We sell to people who build small machine tools and handling axes, and they keep asking for a linear guide carriage: the ball-bearing runner that carries the table along a profiled steel rail. I'd like us to make one, the long, narrow kind for size 20 rail, about 60,000 a year. It's a middle-priced product, bought on life and smooth running. We're a precision machining and moulding shop, but we have no form grinder, and nobody will sell us drawn steel profile in lengths this short.

The rail is fixed. It's 20 mm wide and 18 high, with four grooves for 5/32 inch balls, centred 10 mm either side of the middle, 18 and 11.8 mm above the bed, with 45 degree contact. Its waist is 13 mm wide from 7 to 10.2 mm above the bed, and spreads at 45 degrees below that. Bolt holes 9.5 mm across open in its top every 60 mm. The table sits 30 mm above the bed on a carriage 44 wide, with four M5 screws at 32 x 50 in holes with full thread down to 6 mm, and pushes against a side face 12 mm from the rail's side. Keep 4 mm clear of the bed and stay under 100 mm long and 0.5 kg.

It has to stand 28 kN down, up or sideways, and run 2,500 km at 5 kN, at up to 2.5 m/s and from -20 to 80 °C, in coolant mist and fine chips. Drag with fresh seals should be under 10 N. People slide these off the rail, so no ball may drop out, even if someone pushes on one with 10 N. Worn end seals must come off without freeing the balls. Grease goes in through an M6 x 0.75 nipple at either end, but some customers feed it from the side or through the table, so leave them a way.

# The design

**What the brief fixes**

1. **Ball and rows.** The rail sets a 3.969 mm ball and four rows. Downward load goes through the two upper rows, lift through the two lower rows, and side load through both rows of one side. Each case has two rows at 45 degrees, so one calculation covers all three.

2. **Length.** I take about 1,415 N as the static limit of one ball, which is 90 N per mm² of ball diameter squared under the ISO 14728 formula. 28 kN then needs 28,000 / (2 x 0.707 x 1,415) = 14 balls a row. I use 16, in a block 66 mm long, which gives 2 x 16 x 0.707 x 1,415 = 32 kN. The spare balls matter because the last 5 mm of each raceway is crowned by 0.015 mm, so a ball takes up its load gradually.

**Getting the balls round**

3. **Loose balls or a ball chain.** A plastic chain with 0.7 mm webs would run quieter. Its pitch would be 4.67 mm, giving 14 balls a row and exactly 28 kN, with nothing spare. Loose balls at a 4.02 mm pitch win. Each circuit holds 38, with about 2 mm of total slack, so there is no room for another.

4. **Return path.** Each row returns through a 4.4 mm bore in the block, 7 mm from the loaded row, so the turns have a 3.5 mm radius.
   - At 3.0 mm, the inner guide's waist would shrink to 0.8 mm, and its 0.6 mm grease groove would leave 0.2 mm of plastic.
   - At 4.5 mm, the upper bore would come within 0.5 mm of the block's side.

5. **Tilted lower turns.** With all turns level, the guide seats in the cap would be only 0.42 mm apart. Sloping the lower turns down by 20 degrees opens that to 0.94 mm.

6. **Turns in two pieces.** A closed half-ring tunnel cannot be drawn from a mould. The cap therefore forms the outer wall, and a half spool forms the inner one. The spool sits in a seat with 0.04 mm of play, and the block's end traps it. At 2.5 m/s the balls move at 1.25 m/s, and each presses on the turn with 0.000255 kg x 1.25² / 0.0035 m = 0.11 N, which plastic takes easily.

7. **No steps in the path.** The cap locates on a round spigot with 0.07 mm of play, and an oval one stops it turning. The ball mouths open by 0.25 mm at 30 degrees, more than the cap can stand off.

**The block without a form grinder**

8. **One steel piece.** Hardened strips in a light body would avoid a big hardened part, but only 2.8 mm of wall separates raceway and return bore. A 2 mm strip would leave 0.8 mm. The block is therefore 16MnCr5 throughout, carburised to 60 HRC on the raceways, with soft threads.

9. **One section from end to end.** This lets a broach cut all four raceways and the dovetails in a stroke. In the channel, only the crowned ends and flared mouths of the raceways depart from it; they need a cut of their own, which has to be settled before release. A rigid mandrel then hones the four raceways together. Their radius is 0.52 of the ball's diameter.

10. **Table threads over the return bores.** The M5 holes are drilled 8.8 mm deep with a flat floor, leaving 1.0 mm above the upper bores. An ordinary drill point would reach 1.26 mm further and break in.

**Keeping the balls in off the rail**

11. **Slots narrower than a ball.** Between raceway edge and retainer, the slot is 3.44 mm on the upper rows and 3.56 mm on the lower. On the rail, the retainers stand 0.22 and 0.12 mm clear of the balls and carry no load.

12. **Lower retainers held along their length.** Held only at its ends, a strip of about 2.6 x 4 mm over 66 mm would bow some 1.7 mm under 10 N (FL³/48EI, E = 6,000 MPa), and the slot has 0.41 mm to spare. A dovetail into the leg holds it instead, drawn tight by six crush ribs. The upper retainer is backed by the channel roof, 0.05 mm above it.

**Dirt out, grease in**

13. **Seals on every side.** The end seals have an outer lip pressed 0.3 mm onto the rail and an inner one that skims grease. Side seals close the gaps under the legs. A twin-lipped strip wipes the rail's top, with its tips outside the bolt holes. All are nitrile rubber, for grease and the temperature range.

14. **Two sets of cap screws.** Two M2 screws sunk under the seal hold each cap. Two longer ones clamp the seal, so it comes off with the cap still held.

15. **Grease.** Each cap has an M6 x 0.75 port. Channels in its inner face, closed by the block, lead to all four turns. Side and top inlets are blind, with about 1 mm of wall to drill through when wanted.

**Making**

- Block: forged, milled, gun-drilled, broached, carburised and honed; datums ground last. At 60,000 a year the forging die and broach should pay.
- End caps and retainers: injection moulded in PA6-GF30. The caps are cored from the hidden outer face to keep walls even, and need slides for the side and top inlets.
- Turn guides: injection moulded in acetal, parted at the flat back.
- Seal cores: stamped from DC01 sheet and zinc plated. End seals are moulded onto them.
- Inner seal: moulded onto the upper retainer.
- Side seals: extruded and cut to 83 mm.
- Bought: 152 balls in 100Cr6, sorted in 0.002 mm steps to set preload; four M2 x 8 and four M2 x 14 screws; one M6 x 0.75 plug, 4 mm long. The nipple is supplied loose.

**Assembly**

1. Gauge the block and choose the balls.
2. Lay two greased balls in each turn of the first cap, shut them in with four guides, and screw the cap on.
3. Slide in the upper retainer with its seal, then the lower retainers.
4. Stand the block on that cap over a dummy rail and fill the circuits.
5. Fit the second cap, loaded the same way.
6. Slide in the side seals, which the end seals then trap.
7. Centre and screw down the end seals, then fit the plug in the unused port.

**Check against the brief**

- Table height 30, width 44, side face 12 from the rail, M5 at 32 x 50 with full thread down to 6 mm below the top: met.
- Fit on the rail: met; apart from the balls, the hard parts stand about 0.2 mm or more clear of it.
- Clear of the bed: met, 4.6 mm under the side seals.
- Length: met, 90.5 mm over the seal lips, without the nipple.
- Mass: met by estimate, 0.41 kg.
- 28 kN in each direction: 32 kN calculated for the balls, to be tested. At 32 kN I estimate 390 MPa of tension in the block; the peak at the channel's 0.8 mm root corners is still to be worked out. Lift puts 7 kN on each M5 screw, or 7,000 / 14.2 = 493 MPa. That leaves a class 8.8 screw, with a proof stress of 580 MPa, too little room for preload, so the table needs class 10.9 or stronger. The legs also pry on the screws as they open, and that extra load must be calculated before the class is fixed. Sideways, the table has to back the block on both side faces, with a shoulder and a clamp, because friction under four M5 screws cannot hold 28 kN.
- 2,500 km at 5 kN: the dynamic rating is estimated at 20 kN for 50 km, so 50 x (20/5)³ = 3,200 km; to be tested.
- 2.5 m/s, -20 to 80 °C, mist and chips: to be tested. Where hot chips fall, the machine must add a cover.
- Drag under 10 N: estimated at 2 to 4 N, to be tested.
- Balls held against 10 N: every slot is narrower than a ball; the force is to be tested. The weakest place is the mouth of a lower turn, at about 3.74 mm.
- End seals off without freeing balls: met.
- Grease at either end, from the side or from above: met; the last two need drilling, and the nipple fitted to close the open port.
- Cost: not costed.

**Weak spots**

- Honing must hold the raceways straight and parallel within about 0.003 mm. If first articles miss that, the blocks go out for form grinding.
- Under full lift with a thin table, the legs open and the contact runs close to the raceway's edge. I extend the raceways 57 degrees past the contact line, which by estimate only just holds it, so this stays open. The opening has to be calculated with table and screws before release; if the contact reaches the edge, the raceways must run on further, or the buyers must be asked for a thicker table.
- The plug has only 3.1 mm of thread in the cap. Grease runs on to the open ball paths, so little pressure builds up behind the plug: 5 bar would push it with 0.5 x π x 3² = 14 N, which the thread holds easily.

design.py (build123d, millimetres) builds the pieces and their assembly, and ends with product, the parts list, where each made piece names the folder of its shop programs. Its other words: bodies: what moves as one, the first standing still; joins: how the copies of a body hold; joints: a tree, each at 0 in the pose drawn; followers: pushed along until they touch; order: each copy with the way it comes from, and how far; show: about six seconds of the product at work; stands: false if it is held, hung or bolted down; mounted: what a wall, door or bench holds; pushed: stays until it is moved on; part_of: the larger machine; carries: the load of its use; yearly: how many are made in a year; spec: the ratings, loads, sizes and flows of such a product; tolerances: datums, sizes and fits that matter, by piece.

FILE: design.py
"""Linear guide carriage: size 20, long square block, four rows of recirculating balls."""
from math import copysign, cos, radians, sin, sqrt, tan

from build123d import *


# Profile rail size 20 (ISO 12090-1), which belongs to the machine. Sections are (y, z).
RAIL_W, RAIL_H, MOUNT_H, BED_GAP = 20, 18, 30, 4.6
WAIST_Y, WAIST_TOP, WAIST_FOOT = 6.5, 5.6, 2.4
RAIL_GAP = 0.3  # room round the rail
TOP, RAIL_TOP = MOUNT_H - BED_GAP, RAIL_H - BED_GAP

# Ball circuits
BALL_D = 3.969  # 5/32 inch, picked in steps of 0.002 to set the preload
ROW_Y, UPPER_Z, LOWER_Z = RAIL_W / 2, RAIL_TOP, 7.2  # loaded rows
ROWS = [(UPPER_Z, 45, 0), (LOWER_Z, -45, -20)]  # height, contact angle, slope of the turn
GROOVE_R, RETURN_D, TURN_R = 0.52 * BALL_D, 4.4, 3.5
ROW_BALLS, TURN_BALLS = 16, 3  # a full row, 38 balls a circuit
TURN_STEP, PHASE = 70, 0.15  # degrees from ball to ball in a turn; pitches to the first ball
CROWN_L, CROWN = 5, 0.015  # an arc at each end of a raceway, over which a ball takes up its load
LEAD_IN, LEAD_IN_ANGLE = 0.25, 30  # every mouth of a ball path is opened by more than a cap can stand off

# Block: square block 20 long (ISO 12090-1)
BLOCK_L, BLOCK_W, BOTTOM, EDGE = 66, 44, 1, 0.7
DATUM_H, SIDE_RELIEF = 8.2, 0.3
RECESS_W, RECESS_DEPTH, RECESS_SLOPE = 15.4, 0.5, 30
MOUNT_PITCH, MOUNT_D, MOUNT_SINK = (50, 32), 5, 6.4
MOUNT_THREAD, MOUNT_DRILL, MOUNT_DEPTH = 7.6, 4.2, 8.8  # 6 of full thread and the tap's lead, over a flat floor
LEG_Y, ROOF_Z, ROOT_R = 9.5, 16, 0.8  # the raceways run on 57 degrees past their contact lines
LAND_Y = ROW_Y + RAIL_GAP  # between the two raceways of a leg
KEY_Z, KEY = 3, (1.3, 2.5, 0.9)  # the lower retainer's dovetail: neck, head, depth
FOOT_Y, FOOT = 12.7, (1.6, 2.8, 1)  # the side seal's dovetail
DOVETAIL_R = 0.2  # rounds the corners of their heads

# M2 screws at each end
SCREW_D, HEAD_D, HEAD_H = 2, 4, 1.6
SCREW_DRILL, SCREW_CLEAR = 1.6, 2.4
SEAL_SCREW = (11, 20.2)
SEAL_SCREW_L = 14
CAP_SCREW, CAP_SCREW_L, CAP_SCREW_GRIP, CAP_SCREW_SINK = (18.1, 9.2), 8, 5, 4.6
SEAL_SCREW_THREAD, CAP_SCREW_THREAD, TAP_ROOM = 6.4, 4.8, 1  # with the tap's lead
SPIGOT_D, SPIGOT_H, SPIGOT_SEAT, SPIGOT_PLAY = 4, 1.8, 2, 0.07  # locates the cap
OVAL_SPIGOT_W, PILOT = 3.6, 0.3  # the second spigot only stops the cap turning; chamfer on spigots and tongues

# End cap
CAP_T, CAP_W, CAP_TOP, CORNER, DRAFT = 8.5, 42.8, 24.4, 2.2, 1
PAD_FOOT_W, PAD_W, PAD_H = 16, 11.6, 0.5
PORT_Z, PORT_D, PORT_PITCH = 20.2, 6, 0.75  # M6 x 0.75 for a grease nipple
PORT_DEPTH, PORT_BORE = 6.5, 2.5  # all the thread that the cap has room for
PLUG_L = 4  # flush with the seal core, it ends short of the top inlet
TOP_INLET_X, TOP_INLET_D, TOP_INLET_DEPTH = 4.6, 6.2, 0.7
SIDE_INLET_X, SIDE_INLET_Z, SIDE_INLET_D = 3.4, 21.9, 3
SIDE_BOSS_D = 4.7  # a thicker rim, so that it fills
SIDE_INLET_DEPTH, WELL_Y, WELL_D, WELL_DEPTH = 4, 15.4, 2.2, 5  # a thin wall parts inlet and well
CHANNEL_W, CHANNEL_DEPTH, CHANNEL_Z = 1.4, 1.4, 16.9  # grease channel
OUTLET_DEPTH = 3.1  # passes over the flanges of both guides, and feeds both turns alike
SCOOP_Z = LOWER_Z - 0.75  # top of the flank that lifts the lower balls off the rail
NOSE_X = 4  # the noses in the rail's grooves begin square, where the balls have already left the rail
CORING_R = 0.6
CORINGS = [(5.2, [(4.5, 16.6), (8.4, 16.6), (8.4, 23), (4.5, 23)]),  # depth, outline
           (2.4, [(13.6, 20.4), (19.8, 20.4), (19.8, 21.6), (18.4, 23), (13.6, 23)]),
           (5.6, [(13.6, 16.8), (20, 16.8), (20, 19.4), (13.6, 19.4)]),
           (1.7, [(12, 12.6), (19.8, 12.6), (19.8, 15.8), (9.4, 15.8)]),
           (1.7, [(9.4, 3.4), (19, 3.4), (19, 5.7), (14.7, 6.7), (14.7, 11.4), (11.8, 11.4), (11.8, 7.4)])]

# Turn guide and retainers
GUIDE_R, GUIDE_L, GUIDE_PLAY = 2.45, 5.7, 0.04
FEED_GROOVE = (1, 0.6)  # width, depth; takes the grease past the upper turn
PLAY, WALL_GAP, END_PLAY, GATE_ROOM, LEAN, FILLET_R = 0.1, 0.05, 0.25, 0.7, 0.1, 0.4
UPPER_KEEP_R, LOWER_KEEP_R = RETURN_D / 2, 2.1  # clear of the balls, but leaving a slot narrower than a ball
TONGUE_L, TONGUE_W, WEB_T, TROUGH_W, RETAINER_Y = 1.4, 1.3, 1, 12.4, 8.8
RIBS, RIB_PITCH, RIB_R, RIB_CRUSH = 6, 12, 0.6, 0.05  # crush ribs draw the lower retainer's dovetail tight
LOWER_GATE, GATE_WELL_D = (8.5, KEY_Z + 0.4), 1.9  # room in the cap for the stub of a lower retainer's gate
LOWER_FOOT = 1.5  # retainers and caps leave room under this height for the side seal's lip to lift

# Seals
SEAL_T, SEAL_W, SEAL_TOP, CORE_TOP = 1.75, 42.4, 24.7, 24.4
CORE_T, CORE_RIM = 0.91, 0.85
WINDOW_W, SCREW_WINDOW_D, CORE_PORT_D = 8.2, 5, 6.5
LIP_H, LIP_TIP, LIP_FLAT, LIP_PRESS = 2, 0.55, 0.4, 0.3
LIP_ROOT = [(8.3, 16.1), (12.4, 13), (12.4, 8.4), (11.6, 6.6), (11, 5), (11, 3), (12.2, 0)]
VALLEY_X, VALLEY_GAP, VALLEY_TOE = 1.3, 0.9, 8.2  # between the outer and the inner lip, shut at its foot
CORE_OPENING = [(8.8, 15.2), (11.8, 12.6), (11.8, 8.2), (8.6, 5), (8.6, 3), (9.8, BOTTOM + CORE_RIM)]
CORE_CORNER_R = 0.6
STRIP_T, INNER_LIP_T, INNER_ROOT_Y, INNER_TIP_Y, INNER_PRESS = 0.9, 0.8, 2.6, 5.6, 0.25
SIDE_LIP_ROOT, SIDE_LIP_T, SIDE_SEAL_Y = 10.3, 0.55, 14.6

LEAD_IN_L = LEAD_IN / tan(radians(LEAD_IN_ANGLE))
RECESS_FLOOR_W = RECESS_W - 2 * RECESS_DEPTH / tan(radians(RECESS_SLOPE))
RETAINER_L, WEB_TOP = BLOCK_L - 2 * END_PLAY, ROOF_Z - WALL_GAP
STRIP_L = BLOCK_L + 2 * CAP_T  # inner and side seals reach from end seal to end seal
HALF_LAP = ROW_BALLS + TURN_BALLS
ROW_SPAN = HALF_LAP - 180 / TURN_STEP  # the block's length in ball pitches
BALL_PITCH = BLOCK_L / ROW_SPAN
MOUNT_HOLES = [(i * MOUNT_PITCH[0] / 2, j * MOUNT_PITCH[1] / 2) for i, j in ((-1, -1), (1, -1), (1, 1), (-1, 1))]
ENDS = [Rot(0, 0, a) * Pos(BLOCK_L / 2, 0, 0) for a in (0, 180)]  # far and near end face, x outward
STANDING, HANGING = ((Align.CENTER, Align.CENTER, z) for z in (Align.MIN, Align.MAX))


def both(*points):
    """Points of one side and their mirror images, in order round the section."""
    return [*points, *((-y, z) for y, z in reversed(points))]


def toward(point, length, angle):
    return point[0] + length * cos(radians(angle)), point[1] + length * sin(radians(angle))


RACEWAYS = both(*(toward((ROW_Y, z), BALL_D / 2 - GROOVE_R, contact) for z, contact, _ in ROWS))
RETURNS = both(*(toward((ROW_Y, z), 2 * TURN_R, slope) for z, _, slope in ROWS))
# One frame a circuit: z along the axis of its turns, the loaded row at y = -TURN_R.
CIRCUITS = [Pos(0, y, z) * Rot(angle, 0, 0) * Pos(0, TURN_R, 0)
            for z, _, slope in ROWS for y, angle in ((ROW_Y, slope), (-ROW_Y, 180 - slope))]
TURNS = [circuit * end for end in ENDS for circuit in CIRCUITS]


def rail_section(gap, toe=None):
    """The rail above the floor, larger all round by gap; toe is its half width at the floor, if that differs."""
    r = BALL_D / 2 - gap
    chord, waist, shift = sqrt(r * r - gap * gap), WAIST_Y + gap, 0.4 * gap
    with BuildSketch() as section:
        with BuildLine():
            top = Line((0, RAIL_TOP + gap), (ROW_Y - chord, RAIL_TOP + gap))
            groove = RadiusArc(top @ 1, (ROW_Y + gap, UPPER_Z - chord), -r)
            ridge = Line(groove @ 1, (ROW_Y + gap, LOWER_Z + chord))
            groove = RadiusArc(ridge @ 1, (ROW_Y - chord, LOWER_Z - gap), -r)
            Polyline(groove @ 1, (waist, WAIST_TOP - shift), (waist, WAIST_FOOT + shift),
                     (toe or waist + WAIST_FOOT + shift, 0), (0, 0), top @ 0)
        make_face()
        mirror(about=Plane.YZ)
    return section.sketch


def dovetail(neck, head, depth):
    """Widens upward from its neck on the origin, and runs on a little below."""
    flare = (head - neck) / 2 / depth
    with BuildSketch() as section:
        Polygon(*both((neck / 2 - flare * DOVETAIL_R, -DOVETAIL_R), (head / 2, depth)), align=None)
        fillet(section.vertices().group_by(Axis.Y)[-1], DOVETAIL_R)
    return section.sketch


def clipped(width, top):
    """One side of a plate with clipped corners, from the bottom up."""
    y = width / 2
    return [(y - CORNER, BOTTOM), (y, BOTTOM + CORNER), (y, top - CORNER), (y - CORNER, top)]


def channel_section(stock=0):
    """The rail channel with its raceways, and the dovetails for lower retainers and side seals."""
    key, foot = dovetail(*KEY), dovetail(*FOOT)
    with BuildSketch() as section:
        with Locations((LEG_Y, KEY_Z)):
            add(key, rotation=-90)
        with Locations((FOOT_Y, BOTTOM)):
            add(foot)
        mirror(about=Plane.YZ)
        Rectangle(2 * SIDE_SEAL_Y, 2 * BOTTOM - DOVETAIL_R)
        RectangleRounded(2 * LEG_Y, 2 * ROOF_Z, ROOT_R)
        Polygon(*both((LAND_Y, LOWER_Z), (LAND_Y, UPPER_Z)), align=None)
        with Locations(*RACEWAYS):
            Circle(GROOVE_R - stock)
    return section.sketch


def block_section():
    datum, foot, channel = BLOCK_W / 2, EDGE + SIDE_RELIEF, channel_section()
    with BuildSketch() as section:
        Polygon(*both((datum - foot, BOTTOM), (datum, BOTTOM + foot), (datum, TOP - EDGE), (datum - EDGE, TOP),
                      (RECESS_W / 2, TOP), (RECESS_FLOOR_W / 2, TOP - RECESS_DEPTH)), align=None)
        add(channel, mode=Mode.SUBTRACT)
        with Locations(*both((BLOCK_W - SIDE_RELIEF, 0))):  # the sides stand back under the datum bands
            RectangleRounded(BLOCK_W, 2 * (TOP - DATUM_H), ROOT_R, mode=Mode.SUBTRACT)
    return section.sketch


def raceway_end():
    """Crown and lead-in, down from the block's end at z = 0."""
    with BuildPart() as relief:
        with BuildSketch(Plane.XZ):
            with BuildLine():
                crown = TangentArc((GROOVE_R, -LEAD_IN_L - CROWN_L), (GROOVE_R + CROWN, -LEAD_IN_L), tangent=(0, 1))
                Polyline(crown @ 1, (GROOVE_R + LEAD_IN, 0), (0, 0), (0, -LEAD_IN_L - CROWN_L), crown @ 0)
            make_face()
        revolve(axis=Axis.Z)
    return relief.part


def drilled(d, depth):
    """A blind hole down from z = 0 that ends in the drill's 118 degree point."""
    with BuildPart() as hole:
        with BuildSketch(Plane.XZ):
            Polygon((0, 0), (0, -depth - 0.3 * d), (d / 2, -depth), (d / 2, 0), align=None)
        revolve(axis=Axis.Z)
    return hole.part


def make_block():
    seal_hole, cap_hole = (drilled(SCREW_DRILL, thread + TAP_ROOM) for thread in (SEAL_SCREW_THREAD, CAP_SCREW_THREAD))
    relief = raceway_end()
    with BuildPart() as block:
        with BuildSketch(Plane.YZ):
            add(block_section())
        extrude(amount=BLOCK_L / 2, both=True)
        with Locations(*((x, y, TOP) for x, y in MOUNT_HOLES)):
            CounterSinkHole(MOUNT_D / 2, MOUNT_SINK / 2, MOUNT_THREAD, 90)
            Hole(MOUNT_DRILL / 2, MOUNT_DEPTH)
        for end in ENDS:
            with Locations(end * Plane.YZ.location):
                with Locations(*RACEWAYS):
                    add(relief, mode=Mode.SUBTRACT)
                with Locations(*RETURNS):
                    CounterSinkHole(RETURN_D / 2, RETURN_D / 2 + LEAD_IN, BLOCK_L / 2, 2 * LEAD_IN_ANGLE)
                with Locations(*both(SEAL_SCREW)):
                    CounterBoreHole(SCREW_D / 2, SPIGOT_D / 2, SPIGOT_SEAT, SEAL_SCREW_THREAD)
                    CounterSinkHole(SPIGOT_D / 2, SPIGOT_D / 2 + LEAD_IN, SPIGOT_H, 90)
                    add(seal_hole, mode=Mode.SUBTRACT)
                with Locations(*both(CAP_SCREW)):
                    Hole(SCREW_D / 2, CAP_SCREW_THREAD)
                    add(cap_hole, mode=Mode.SUBTRACT)
    return block.part


def turn_mouth():
    """Leads the balls from a straight into a turn."""
    with BuildPart(Plane.YZ) as mouth:
        Cone(RETURN_D / 2 + LEAD_IN, RETURN_D / 2 - LEAD_IN, 2 * LEAD_IN_L, align=STANDING)
    return mouth.part


def turn_pocket():
    """The outer wall of a ball turn, with the seats of its guide."""
    mouth = turn_mouth()
    with BuildPart() as pocket:
        with BuildSketch(Plane.XZ):
            SlotCenterToCenter(2 * TURN_R, RETURN_D)
            Rectangle(2 * (GUIDE_R + GUIDE_PLAY), GUIDE_L + 2 * GUIDE_PLAY)
            split(bisect_by=Plane.YZ)
        revolve(axis=Axis.Z)
        with Locations((0, TURN_R)):
            add(mouth)
    return pocket.part


def cap_hollows():
    """What is open toward the seal: corings for even walls, the screw holes and the port."""
    outer = Plane.YZ.offset(CAP_T)
    with BuildPart() as hollows:
        for depth, outline in CORINGS:
            with BuildSketch(outer) as coring:
                Polygon(*outline, align=None)
                fillet(coring.vertices(), CORING_R)
            extrude(amount=-depth, taper=DRAFT)
        with BuildSketch(outer):
            with Locations(CAP_SCREW):
                Circle(CAP_SCREW_SINK / 2)
        extrude(amount=CAP_SCREW_GRIP - CAP_T, taper=DRAFT)
        with BuildSketch(outer):
            with Locations(SEAL_SCREW):
                Circle(SCREW_CLEAR / 2)
        extrude(amount=-CAP_T - SPIGOT_H, taper=DRAFT / 2)
        mirror(about=Plane.XZ)
        with BuildSketch(outer):
            with Locations((0, PORT_Z)):
                Circle(PORT_D / 2)
        extrude(amount=-PORT_DEPTH)
    return hollows.part


def make_end_cap():
    pocket, hollows, opening, foot = turn_pocket(), cap_hollows(), rail_section(RAIL_GAP), dovetail(*FOOT)
    upper, lower = (toward((ROW_Y, z), TURN_R, slope) for z, _, slope in ROWS)
    fork, (above, below) = (upper[0], CHANNEL_Z), (toward(lower, GUIDE_L / 2, ROWS[1][2] + way) for way in (90, -90))
    channels = [(CHANNEL_DEPTH, [(0, PORT_Z), (SEAL_SCREW[0], CHANNEL_Z), fork, upper]),
                (CHANNEL_DEPTH, [(WELL_Y, SIDE_INLET_Z), fork]), (OUTLET_DEPTH, [upper, above, lower]),
                (CHANNEL_DEPTH, [lower, below])]  # the last is room for the lower guide's gate
    with BuildPart() as cap:
        with BuildSketch(Plane.YZ.offset(CAP_T)):
            Polygon(*both(*clipped(CAP_W, CAP_TOP), (PAD_FOOT_W / 2, CAP_TOP), (PAD_W / 2, CAP_TOP + PAD_H)), align=None)
        extrude(amount=-CAP_T, taper=DRAFT / 2)
        with BuildSketch(Plane.YZ):
            add(opening)
            Rectangle(2 * LEG_Y, 2 * (LOWER_FOOT + LEAN))
            Rectangle(TROUGH_W + 2 * PLAY, 2 * (WEB_TOP - WEB_T + PLAY))
            with Locations(*both((FOOT_Y, BOTTOM))):
                add(foot)
        extrude(amount=CAP_T, taper=DRAFT / 2, mode=Mode.SUBTRACT)
        # Scoops: the solid flanks above and below the rail's head lift the balls off it
        with BuildSketch(Plane.YZ):
            Polygon(*both((LAND_Y, SCOOP_Z), (LAND_Y, UPPER_Z + RAIL_GAP)), align=None)
        extrude(amount=NOSE_X, taper=DRAFT / 2, mode=Mode.SUBTRACT)
        # Blind side and top inlets
        for side in (Plane.XZ, Plane.XZ.reverse()):
            mouth = side.offset(CAP_W / 2).shift_origin(side.z_dir * (CAP_W / 2) + Vector(SIDE_INLET_X, 0, SIDE_INLET_Z))
            with BuildSketch(mouth):
                Circle(SIDE_BOSS_D / 2)
            extrude(amount=-SIDE_INLET_DEPTH, taper=-DRAFT / 2)
            with BuildSketch(mouth):
                Circle(SIDE_INLET_D / 2)
            extrude(amount=-SIDE_INLET_DEPTH, taper=DRAFT, mode=Mode.SUBTRACT)
        with Locations((TOP_INLET_X, 0, CAP_TOP + PAD_H)):
            Hole(TOP_INLET_D / 2, TOP_INLET_DEPTH)
        # Inner face: spigots, ball turns, grease channels and retainer pockets
        with BuildSketch(Plane.YZ):
            with Locations(SEAL_SCREW):
                Circle((SPIGOT_D - SPIGOT_PLAY) / 2)
            with Locations(both(SEAL_SCREW)[1]):
                Ellipse(OVAL_SPIGOT_W / 2, (SPIGOT_D - SPIGOT_PLAY) / 2)
        extrude(amount=-SPIGOT_H)
        chamfer(cap.edges().group_by(Axis.X)[0], PILOT)
        with Locations(*CIRCUITS):
            add(pocket, mode=Mode.SUBTRACT)
        for depth, path in channels:
            with BuildSketch(Plane.YZ):
                for start, end in zip(path, path[1:]):
                    SlotCenterPoint((Vector(start) + Vector(end)) / 2, end, CHANNEL_W)
                mirror(about=Plane.YZ)
            extrude(amount=depth, mode=Mode.SUBTRACT)
        with BuildSketch(Plane.YZ):
            with Locations(*both((WELL_Y, SIDE_INLET_Z))):
                Circle(WELL_D / 2)
        extrude(amount=WELL_DEPTH, taper=DRAFT, mode=Mode.SUBTRACT)
        with BuildSketch(Plane.YZ):
            with Locations((0, WEB_TOP - WEB_T / 2)):
                Rectangle(TROUGH_W + 2 * (TONGUE_W + PLAY), WEB_T + 2 * PLAY)
        extrude(amount=TONGUE_L + GATE_ROOM, mode=Mode.SUBTRACT)
        with BuildSketch(Plane.YZ):
            with Locations(*both(LOWER_GATE)):
                Circle(GATE_WELL_D / 2)
        extrude(amount=GATE_ROOM, mode=Mode.SUBTRACT)
        add(hollows, mode=Mode.SUBTRACT)
        with Locations(Plane.YZ):
            with Locations((0, PORT_Z)):
                Hole(PORT_BORE / 2)
            with Locations(*both(CAP_SCREW)):
                Hole(SCREW_CLEAR / 2)
    return cap.part


def make_turn_guide():
    mouth, (width, depth) = turn_mouth(), FEED_GROOVE
    with BuildPart() as guide:
        Cylinder(GUIDE_R, GUIDE_L)
        Torus(TURN_R, RETURN_D / 2, mode=Mode.SUBTRACT)
        split(bisect_by=Plane.YZ)
        with Locations((0, TURN_R), (0, -TURN_R)):
            add(mouth, mode=Mode.SUBTRACT)
        Box(2 * depth, width, GUIDE_L, mode=Mode.SUBTRACT)
    return guide.part


def make_upper_retainer():
    low, trough = RAIL_TOP + RAIL_GAP, WEB_TOP - WEB_T
    with BuildPart() as retainer:
        with BuildSketch(Plane.YZ):
            Polygon(*both((RETAINER_Y - LEAN, low), (RETAINER_Y, WEB_TOP)), align=None)
            RectangleRounded(TROUGH_W, 2 * trough, FILLET_R, mode=Mode.SUBTRACT)
            with Locations(*both((ROW_Y, UPPER_Z))):
                Circle(UPPER_KEEP_R, mode=Mode.SUBTRACT)
        extrude(amount=RETAINER_L / 2, both=True)
        with Locations((0, 0, WEB_TOP)), GridLocations(0, TROUGH_W + TONGUE_W, 1, 2):
            Box(BLOCK_L + 2 * TONGUE_L, TONGUE_W, WEB_T, align=HANGING)
        ends = retainer.edges().filter_by_position(Axis.Z, 0, WEB_TOP - PILOT).group_by(Axis.X)
        chamfer(ends[0] + ends[-1], PILOT)
        with Locations((0, 0, WEB_TOP)):  # the web runs on between the tongues
            Box(BLOCK_L + 2 * TONGUE_L, TROUGH_W, WEB_T, align=HANGING)
    return retainer.part


def make_inner_seal():
    """Two long leaning lips that the rail's top bends up; they wipe it beside its bolt holes."""
    top, tip = WEB_TOP - WEB_T, (INNER_TIP_Y, RAIL_TOP - INNER_PRESS)
    with BuildPart() as seal:
        with BuildSketch(Plane.YZ):
            Polygon(*both((INNER_ROOT_Y, top - STRIP_T), tip, toward(tip, INNER_LIP_T, 70), (INNER_ROOT_Y, top)), align=None)
        extrude(amount=STRIP_L / 2, both=True)
    return seal.part


def make_lower_retainer():
    """Its dovetail holds it to the leg over its whole length, without play; the caps stop it sliding out."""
    rail, key, back = rail_section(RAIL_GAP), dovetail(*KEY), LEG_Y - PLAY
    with BuildPart() as retainer:
        with BuildSketch(Plane.YZ):
            Polygon((WAIST_Y, LOWER_FOOT), (back, LOWER_FOOT), (back, LOWER_Z), (WAIST_Y, LOWER_Z), align=None)
            with Locations((LEG_Y, KEY_Z)):
                add(key, rotation=-90)
            add(rail, mode=Mode.SUBTRACT)
            with Locations((ROW_Y, LOWER_Z)):
                Circle(LOWER_KEEP_R, mode=Mode.SUBTRACT)
        extrude(amount=BLOCK_L / 2, both=True)
        with BuildSketch():  # keeps the dovetail off its floor, and rounds its ends to lead it in
            RectangleRounded(RETAINER_L, 2 * (back + KEY[2]), KEY[2] - PLAY)
        extrude(amount=LOWER_Z, mode=Mode.INTERSECT)
        with Locations((0, LEG_Y + RIB_CRUSH - RIB_R, KEY_Z)), GridLocations(RIB_PITCH, 0, RIBS, 1):
            Cylinder(RIB_R, 2 * (KEY_Z - LOWER_FOOT))
    return retainer.part


def side_seal_section():
    foot, tip = dovetail(*FOOT), WAIST_Y + WAIST_FOOT - BOTTOM  # the rail's flare lifts the lip by the height of its flat
    with BuildSketch() as section:
        Polygon((tip, BOTTOM), (tip, BOTTOM - LIP_FLAT), (SIDE_LIP_ROOT, 0), (SIDE_SEAL_Y, 0), (SIDE_SEAL_Y, BOTTOM),
                (SIDE_LIP_ROOT + SIDE_LIP_T, BOTTOM), (SIDE_LIP_ROOT, SIDE_LIP_T), align=None)
        with Locations((FOOT_Y, BOTTOM)):
            add(foot)
    return section.sketch


def make_side_seal():
    section = side_seal_section()
    with BuildPart() as seal:
        with BuildSketch(Plane.YZ):
            add(section)
        extrude(amount=STRIP_L / 2, both=True)
    return seal.part


def core_outline():
    y, low, high = SEAL_W / 2 - CORE_RIM, BOTTOM + CORE_RIM, SEAL_TOP - CORE_RIM
    return both(*CORE_OPENING, (y - CORNER, low), (y, low + CORNER), (y, high - CORNER), (y - CORNER, high),
                (WINDOW_W / 2 + CORE_RIM, high), (WINDOW_W / 2, CORE_TOP))


def make_seal_core():
    with BuildPart() as core:
        with BuildSketch(Plane.YZ) as blank:
            Polygon(*core_outline(), align=None)
            fillet(blank.vertices(), CORE_CORNER_R)
            with Locations((0, PORT_Z)):
                Circle(CORE_PORT_D / 2, mode=Mode.SUBTRACT)
            with Locations(*both(SEAL_SCREW)):
                Circle(SCREW_CLEAR / 2, mode=Mode.SUBTRACT)
        extrude(amount=CORE_T)
    return core.part


def lip_room():
    """The inside of both lips: the outer one presses on the rail and seals, the inner one only skims grease off it."""
    sections = [(0, rail_section(0)), (LIP_FLAT, rail_section(0)), (VALLEY_X, rail_section(VALLEY_GAP, VALLEY_TOE)),
                (SEAL_T + LIP_H, rail_section(-LIP_PRESS))]
    with BuildPart() as room:
        for x, section in sections:
            with BuildSketch(Plane.YZ.offset(x)):
                add(section)
        loft(ruled=True)
    return room.part


def seal_windows(start):
    """The core lies bare where the nipple and the screw heads bear."""
    with BuildPart() as windows:
        with BuildSketch(Plane.YZ.offset(start)):
            with Locations((0, PORT_Z)):
                Circle(WINDOW_W / 2)
                Rectangle(WINDOW_W, WINDOW_W, align=(Align.CENTER, Align.MIN))
            with Locations(*both(SEAL_SCREW)):
                Circle(SCREW_WINDOW_D / 2)
        extrude(amount=SEAL_T)
    return windows.part


def make_end_seal():
    tip, hollows = rail_section(LIP_TIP - LIP_PRESS), [lip_room(), seal_windows(0), make_seal_core()]
    with BuildPart() as seal:
        with BuildSketch(Plane.YZ):
            Polygon(*both(*clipped(SEAL_W, SEAL_TOP)), align=None)
        extrude(amount=SEAL_T)
        with BuildSketch(Plane.YZ.offset(SEAL_T)):
            Polygon(*both(*reversed(LIP_ROOT)), align=None)
        with BuildSketch(Plane.YZ.offset(SEAL_T + LIP_H)):
            add(tip)
        loft(ruled=True)
        for hollow in hollows:
            add(hollow, mode=Mode.SUBTRACT)
        split(bisect_by=Plane.XY.offset(BOTTOM))
    return seal.part


def make_ball():
    with BuildPart() as ball:
        Sphere(BALL_D / 2)
    return ball.part


def make_screw(length):
    """ISO 7045 M2 pan head screw with a cross recess."""
    with BuildPart() as screw:
        Cylinder(HEAD_D / 2, HEAD_H, align=STANDING)
        fillet(screw.edges().sort_by(Axis.Z)[-1], 0.85)
        Cylinder(SCREW_D / 2, length, align=HANGING)
        with BuildSketch(Plane.XZ):
            Polygon(*both((0.3, 0.5), (1.1, HEAD_H)), align=None)
        slot = extrude(amount=0.25, both=True, mode=Mode.SUBTRACT)
        add(slot, rotation=(0, 0, 90), mode=Mode.SUBTRACT)
    return screw.part


def make_port_plug():
    """M6 x 0.75 set screw with a hexagon socket of 3."""
    with BuildPart() as plug:
        Cylinder(PORT_D / 2, PLUG_L, align=HANGING)
        chamfer(plug.edges().filter_by(GeomType.CIRCLE), 0.4)
        with BuildSketch():
            RegularPolygon(1.5, 6, major_radius=False)
        extrude(amount=-2, mode=Mode.SUBTRACT)
    return plug.part


def on_end(end, x, point):
    """A screw's place: x out from the block's end face, head outward."""
    return end * Pos(x, *point) * Rot(0, 90, 0)


def on_circuit(k):
    """The place of ball k in its circuit: loaded row, far turn, return bore, near turn."""
    half, along = divmod(k + PHASE, HALF_LAP)
    if along < ROW_SPAN:
        return Rot(0, 0, 180 * half) * Pos(along * BALL_PITCH - BLOCK_L / 2, -TURN_R, 0)
    return Rot(0, 0, 180 * half) * Pos(BLOCK_L / 2, 0, 0) * Rot(0, 0, (along - ROW_SPAN) * TURN_STEP) * Pos(0, -TURN_R, 0)


if __name__ == "__main__":
    cap, guide, core, end_seal, ball = make_end_cap(), make_turn_guide(), make_seal_core(), make_end_seal(), make_ball()
    lower_retainer, side_seal = make_lower_retainer(), make_side_seal()
    seal_screw, cap_screw = make_screw(SEAL_SCREW_L), make_screw(CAP_SCREW_L)
    assembly = Compound(children=[
        Location() * make_block(),  # Block-1
        *[end * cap for end in ENDS],  # End cap
        *[turn * guide for turn in TURNS],  # Turn guide
        Location() * make_upper_retainer(),  # Upper retainer-1
        Location() * make_inner_seal(),  # Inner seal-1
        *[Rot(0, 0, side) * lower_retainer for side in (0, 180)],  # Lower retainer
        *[Rot(0, 0, side) * side_seal for side in (0, 180)],  # Side seal
        *[end * Pos(CAP_T, 0, 0) * core for end in ENDS],  # Seal core
        *[end * Pos(CAP_T, 0, 0) * end_seal for end in ENDS],  # End seal
        *[on_end(end, CAP_SCREW_GRIP, p) * cap_screw for end in ENDS for p in both(CAP_SCREW)],  # Cap screw
        *[on_end(end, CAP_T + CORE_T, p) * seal_screw for end in ENDS for p in both(SEAL_SCREW)],  # Seal screw
        on_end(ENDS[0], CAP_T + CORE_T, (0, PORT_Z)) * make_port_plug(),  # Port plug-1
        *[circuit * on_circuit(k) * ball for k in range(2 * HALF_LAP) for circuit in CIRCUITS],  # Ball
    ])


def copies(piece, first, count):
    return [f"{piece}-{first + k}" for k in range(count)]


def balls(places, circuits=range(4)):
    return [f"Ball-{4 * (k % (2 * HALF_LAP)) + c + 1}" for k in places for c in circuits]


def cap_steps(n):
    """Cap n takes the balls of its four turns and the guides that shut them in, and is screwed on."""
    outward, inward = [3 - 2 * n, 0, 0], [2 * n - 3, 0, 0]
    return [{"group": f"cap {n}", "steps": [
                {"put": [f"End cap-{n}"]},
                *({"put": balls([n * HALF_LAP - k]), "from": inward, "travel": 12} for k in (2, 1)),
                {"put": copies("Turn guide", 4 * n - 3, 4), "from": inward, "travel": 10}]},
            {"put": [f"@cap {n}"], "from": outward, "travel": 20},
            {"put": copies("Cap screw", 2 * n - 1, 2), "from": outward, "travel": 15}]


def seal_steps(n):
    outward = [3 - 2 * n, 0, 0]
    return [{"group": f"seal {n}", "steps": [{"put": [f"Seal core-{n}"]}, {"put": [f"End seal-{n}"], "from": outward, "travel": 5}]},
            {"put": [f"@seal {n}"], "from": outward, "travel": 10},
            {"put": copies("Seal screw", 2 * n - 1, 2), "from": outward, "travel": 20}]


# Travel along the rail rolls the four loaded rows on, and each pushes its own circuit round; the carriage goes two
# ball pitches for each that they advance. Every ball rolls freely; here they go in stretches (first ball, number, circuits)
STRETCHES = {"loaded rows": (0, ROW_BALLS, range(4)),
             **{f"turn {c + 1}": (ROW_BALLS, TURN_BALLS, [c]) for c in range(4)},
             **{f"return row {c + 1}": (HALF_LAP, ROW_BALLS, [c]) for c in range(4)},
             **{f"turn {c + 5}": (HALF_LAP + ROW_BALLS, TURN_BALLS, [c]) for c in range(4)}}
SLIDES = [("loaded rows", CIRCUITS[0], 1), *((f"return row {c + 1}", circuit, -1) for c, circuit in enumerate(CIRCUITS))]
DYNAMIC_RATING, STATIC_RATING = 20000, 32000  # newtons, by the formulas of ISO 14728; dynamic for 50 km (16 kN for 100 km)
OPEN_END = {"from": [-1, 0, 0], "travel": 90}
PORT_THREAD = {"male": False, "d": PORT_D, "pitch": PORT_PITCH, "from": [CAP_T, 0, PORT_Z], "to": [CAP_T - PORT_DEPTH, 0, PORT_Z]}

product = {
    "name": "Linear guide carriage, size 20 long",
    "yearly": 60000,
    "part_of": "linear axis of a machine, on its size 20 profile rail",
    "pieces": {
        "Block": {"folder": "block", "material": "case-hardening steel 16MnCr5", "finish": "steel"},
        "End cap": {"folder": "end_cap", "material": "PA6-GF30", "finish": "black plastic", "threads": [PORT_THREAD]},
        "Turn guide": {"folder": "turn_guide", "material": "acetal (POM)", "finish": "black plastic"},
        "Upper retainer": {"folder": "upper_retainer", "material": "PA6-GF30", "finish": "black plastic"},
        "Lower retainer": {"folder": "lower_retainer", "material": "PA6-GF30", "finish": "black plastic"},
        "Inner seal": {"folder": "inner_seal", "material": "rubber NBR", "finish": "black rubber"},
        "Side seal": {"folder": "side_seal", "material": "rubber NBR", "finish": "black rubber"},
        "Seal core": {"folder": "seal_core", "material": "steel DC01", "finish": "zinc steel"},
        "End seal": {"folder": "end_seal", "material": "rubber NBR", "finish": "black rubber"},
        "Cap screw": {"bought": f"ISO7045 M2x{CAP_SCREW_L}, thread lock", "finish": "zinc steel"},
        "Seal screw": {"bought": f"ISO7045 M2x{SEAL_SCREW_L}, thread lock", "finish": "zinc steel"},
        "Port plug": {"bought": f"set screw M6 x 0.75 x {PLUG_L}, thread lock", "material": "steel", "finish": "blackened steel", "grams": 0.7,
                      "threads": [{"male": True, "d": PORT_D, "pitch": PORT_PITCH, "from": [0, 0, 0], "to": [0, 0, -PLUG_L]}]},
        "Ball": {"bought": f"BALL {BALL_D}", "material": "bearing steel 100Cr6"},
    },
    "bodies": {"carriage": ["Block-1"],
               **{name: balls(range(first, first + count), circuits) for name, (first, count, circuits) in STRETCHES.items()}},
    # The balls circulate without end, either way, and meet no stop; a row's range is one pitch, after which all repeats
    "joints": [*({"name": row, "type": "slide", "on": "carriage", "moves": row, "at": list((circuit * Pos(0, -way * TURN_R, 0)).position),
                  "axis": [way, 0, 0], "range": [0, BALL_PITCH]} for row, circuit, way in SLIDES),
               *({"name": f"turn {n + 1}", "type": "hinge", "on": "carriage", "moves": f"turn {n + 1}", "at": list(turn.position),
                  "axis": list(turn.z_axis.direction)} for n, turn in enumerate(TURNS))],
    "followers": [{"joint": name, "between": balls([first, first - 1], circuits), "pushed": True}
                  for name, (first, _, circuits) in STRETCHES.items() if first],
    "show": [{"move": {"loaded rows": BALL_PITCH}, "seconds": 6, "steady": True}],
    "joins": [["End seal-1", "Seal core-1", "overmould"], ["End seal-2", "Seal core-2", "overmould"],
              ["Inner seal-1", "Upper retainer-1", "overmould"]],
    # The overmoulded pieces come bonded from their moulds, grease holds the balls of the turns in a cap,
    # and a dummy rail steadies the upper retainer until the second cap is on
    "order": [
        {"put": ["Block-1"]},
        *cap_steps(1),
        {"group": "upper retainer", "steps": [{"put": ["Upper retainer-1"]}, {"put": ["Inner seal-1"], "from": [0, 0, -1], "travel": 5}]},
        {"put": ["@upper retainer"], **OPEN_END},
        {"put": copies("Lower retainer", 1, 2), **OPEN_END},
        *({"put": balls([ROW_BALLS - k, HALF_LAP + k]), **OPEN_END} for k in range(ROW_BALLS + 1)),
        *cap_steps(2),
        {"put": copies("Side seal", 1, 2), **OPEN_END},
        *seal_steps(1), *seal_steps(2),
        {"put": ["Port plug-1"], "from": [1, 0, 0], "travel": 10}],
    # The block is bolted to the machine's table, and the rail pushes the two upper rows along their contact lines
    "stands": False, "mounted": ["Block-1"],
    "carries": [{"on": balls(range(ROW_BALLS), [c]), "newtons": DYNAMIC_RATING / sqrt(2), "way": [0, *toward((0, 0), 1, angle)]}
                for c, angle in enumerate((ROWS[0][1], 180 - ROWS[0][1]))],
    "spec": {"size": [BLOCK_L + 2 * (CAP_T + SEAL_T + LIP_H), BLOCK_W, TOP], "grams": 410, "celsius": [-20, 80],
             "mates": [["Block-1", "square block 20"], ["Block-1", "square block 20 long top"], ["End cap-2", "M6x0.75"]],
             "loads": [{"on": "Block-1", "newtons": STATIC_RATING, "way": way, "at": [0, 0, TOP - RECESS_DEPTH]}
                       for way in ([0, 0, -1], [0, 0, 1], [0, 1, 0])]},  # the rating holds downward, upward and sideways
    "tolerances": {"Block": {
        "general": "ISO 2768-mK", "datums": [[0, MOUNT_PITCH[1] / 2, TOP], [0, -BLOCK_W / 2, TOP - DATUM_H / 2], [BLOCK_L / 2, 0, PORT_Z]],
        "features": [*({"at": [0, y + copysign(GROOVE_R, y), z], "size": "H6", "position": 0.01, "ra": 0.2} for y, z in RACEWAYS),
                     *({"at": [0, y, z], "size": "H10", "position": 0.1, "ra": 1.6} for y, z in RETURNS),
                     *({"at": list((end * Pos(-SPIGOT_SEAT / 2, *at)).position), "d": SPIGOT_D, "size": "H9", "position": 0.05}
                       for end in ENDS for at in both(SEAL_SCREW))]},
        "End cap": {"features": [{"at": [-SPIGOT_H / 2, *SEAL_SCREW], "d": SPIGOT_D - SPIGOT_PLAY, "size": "js11"}]}},
}
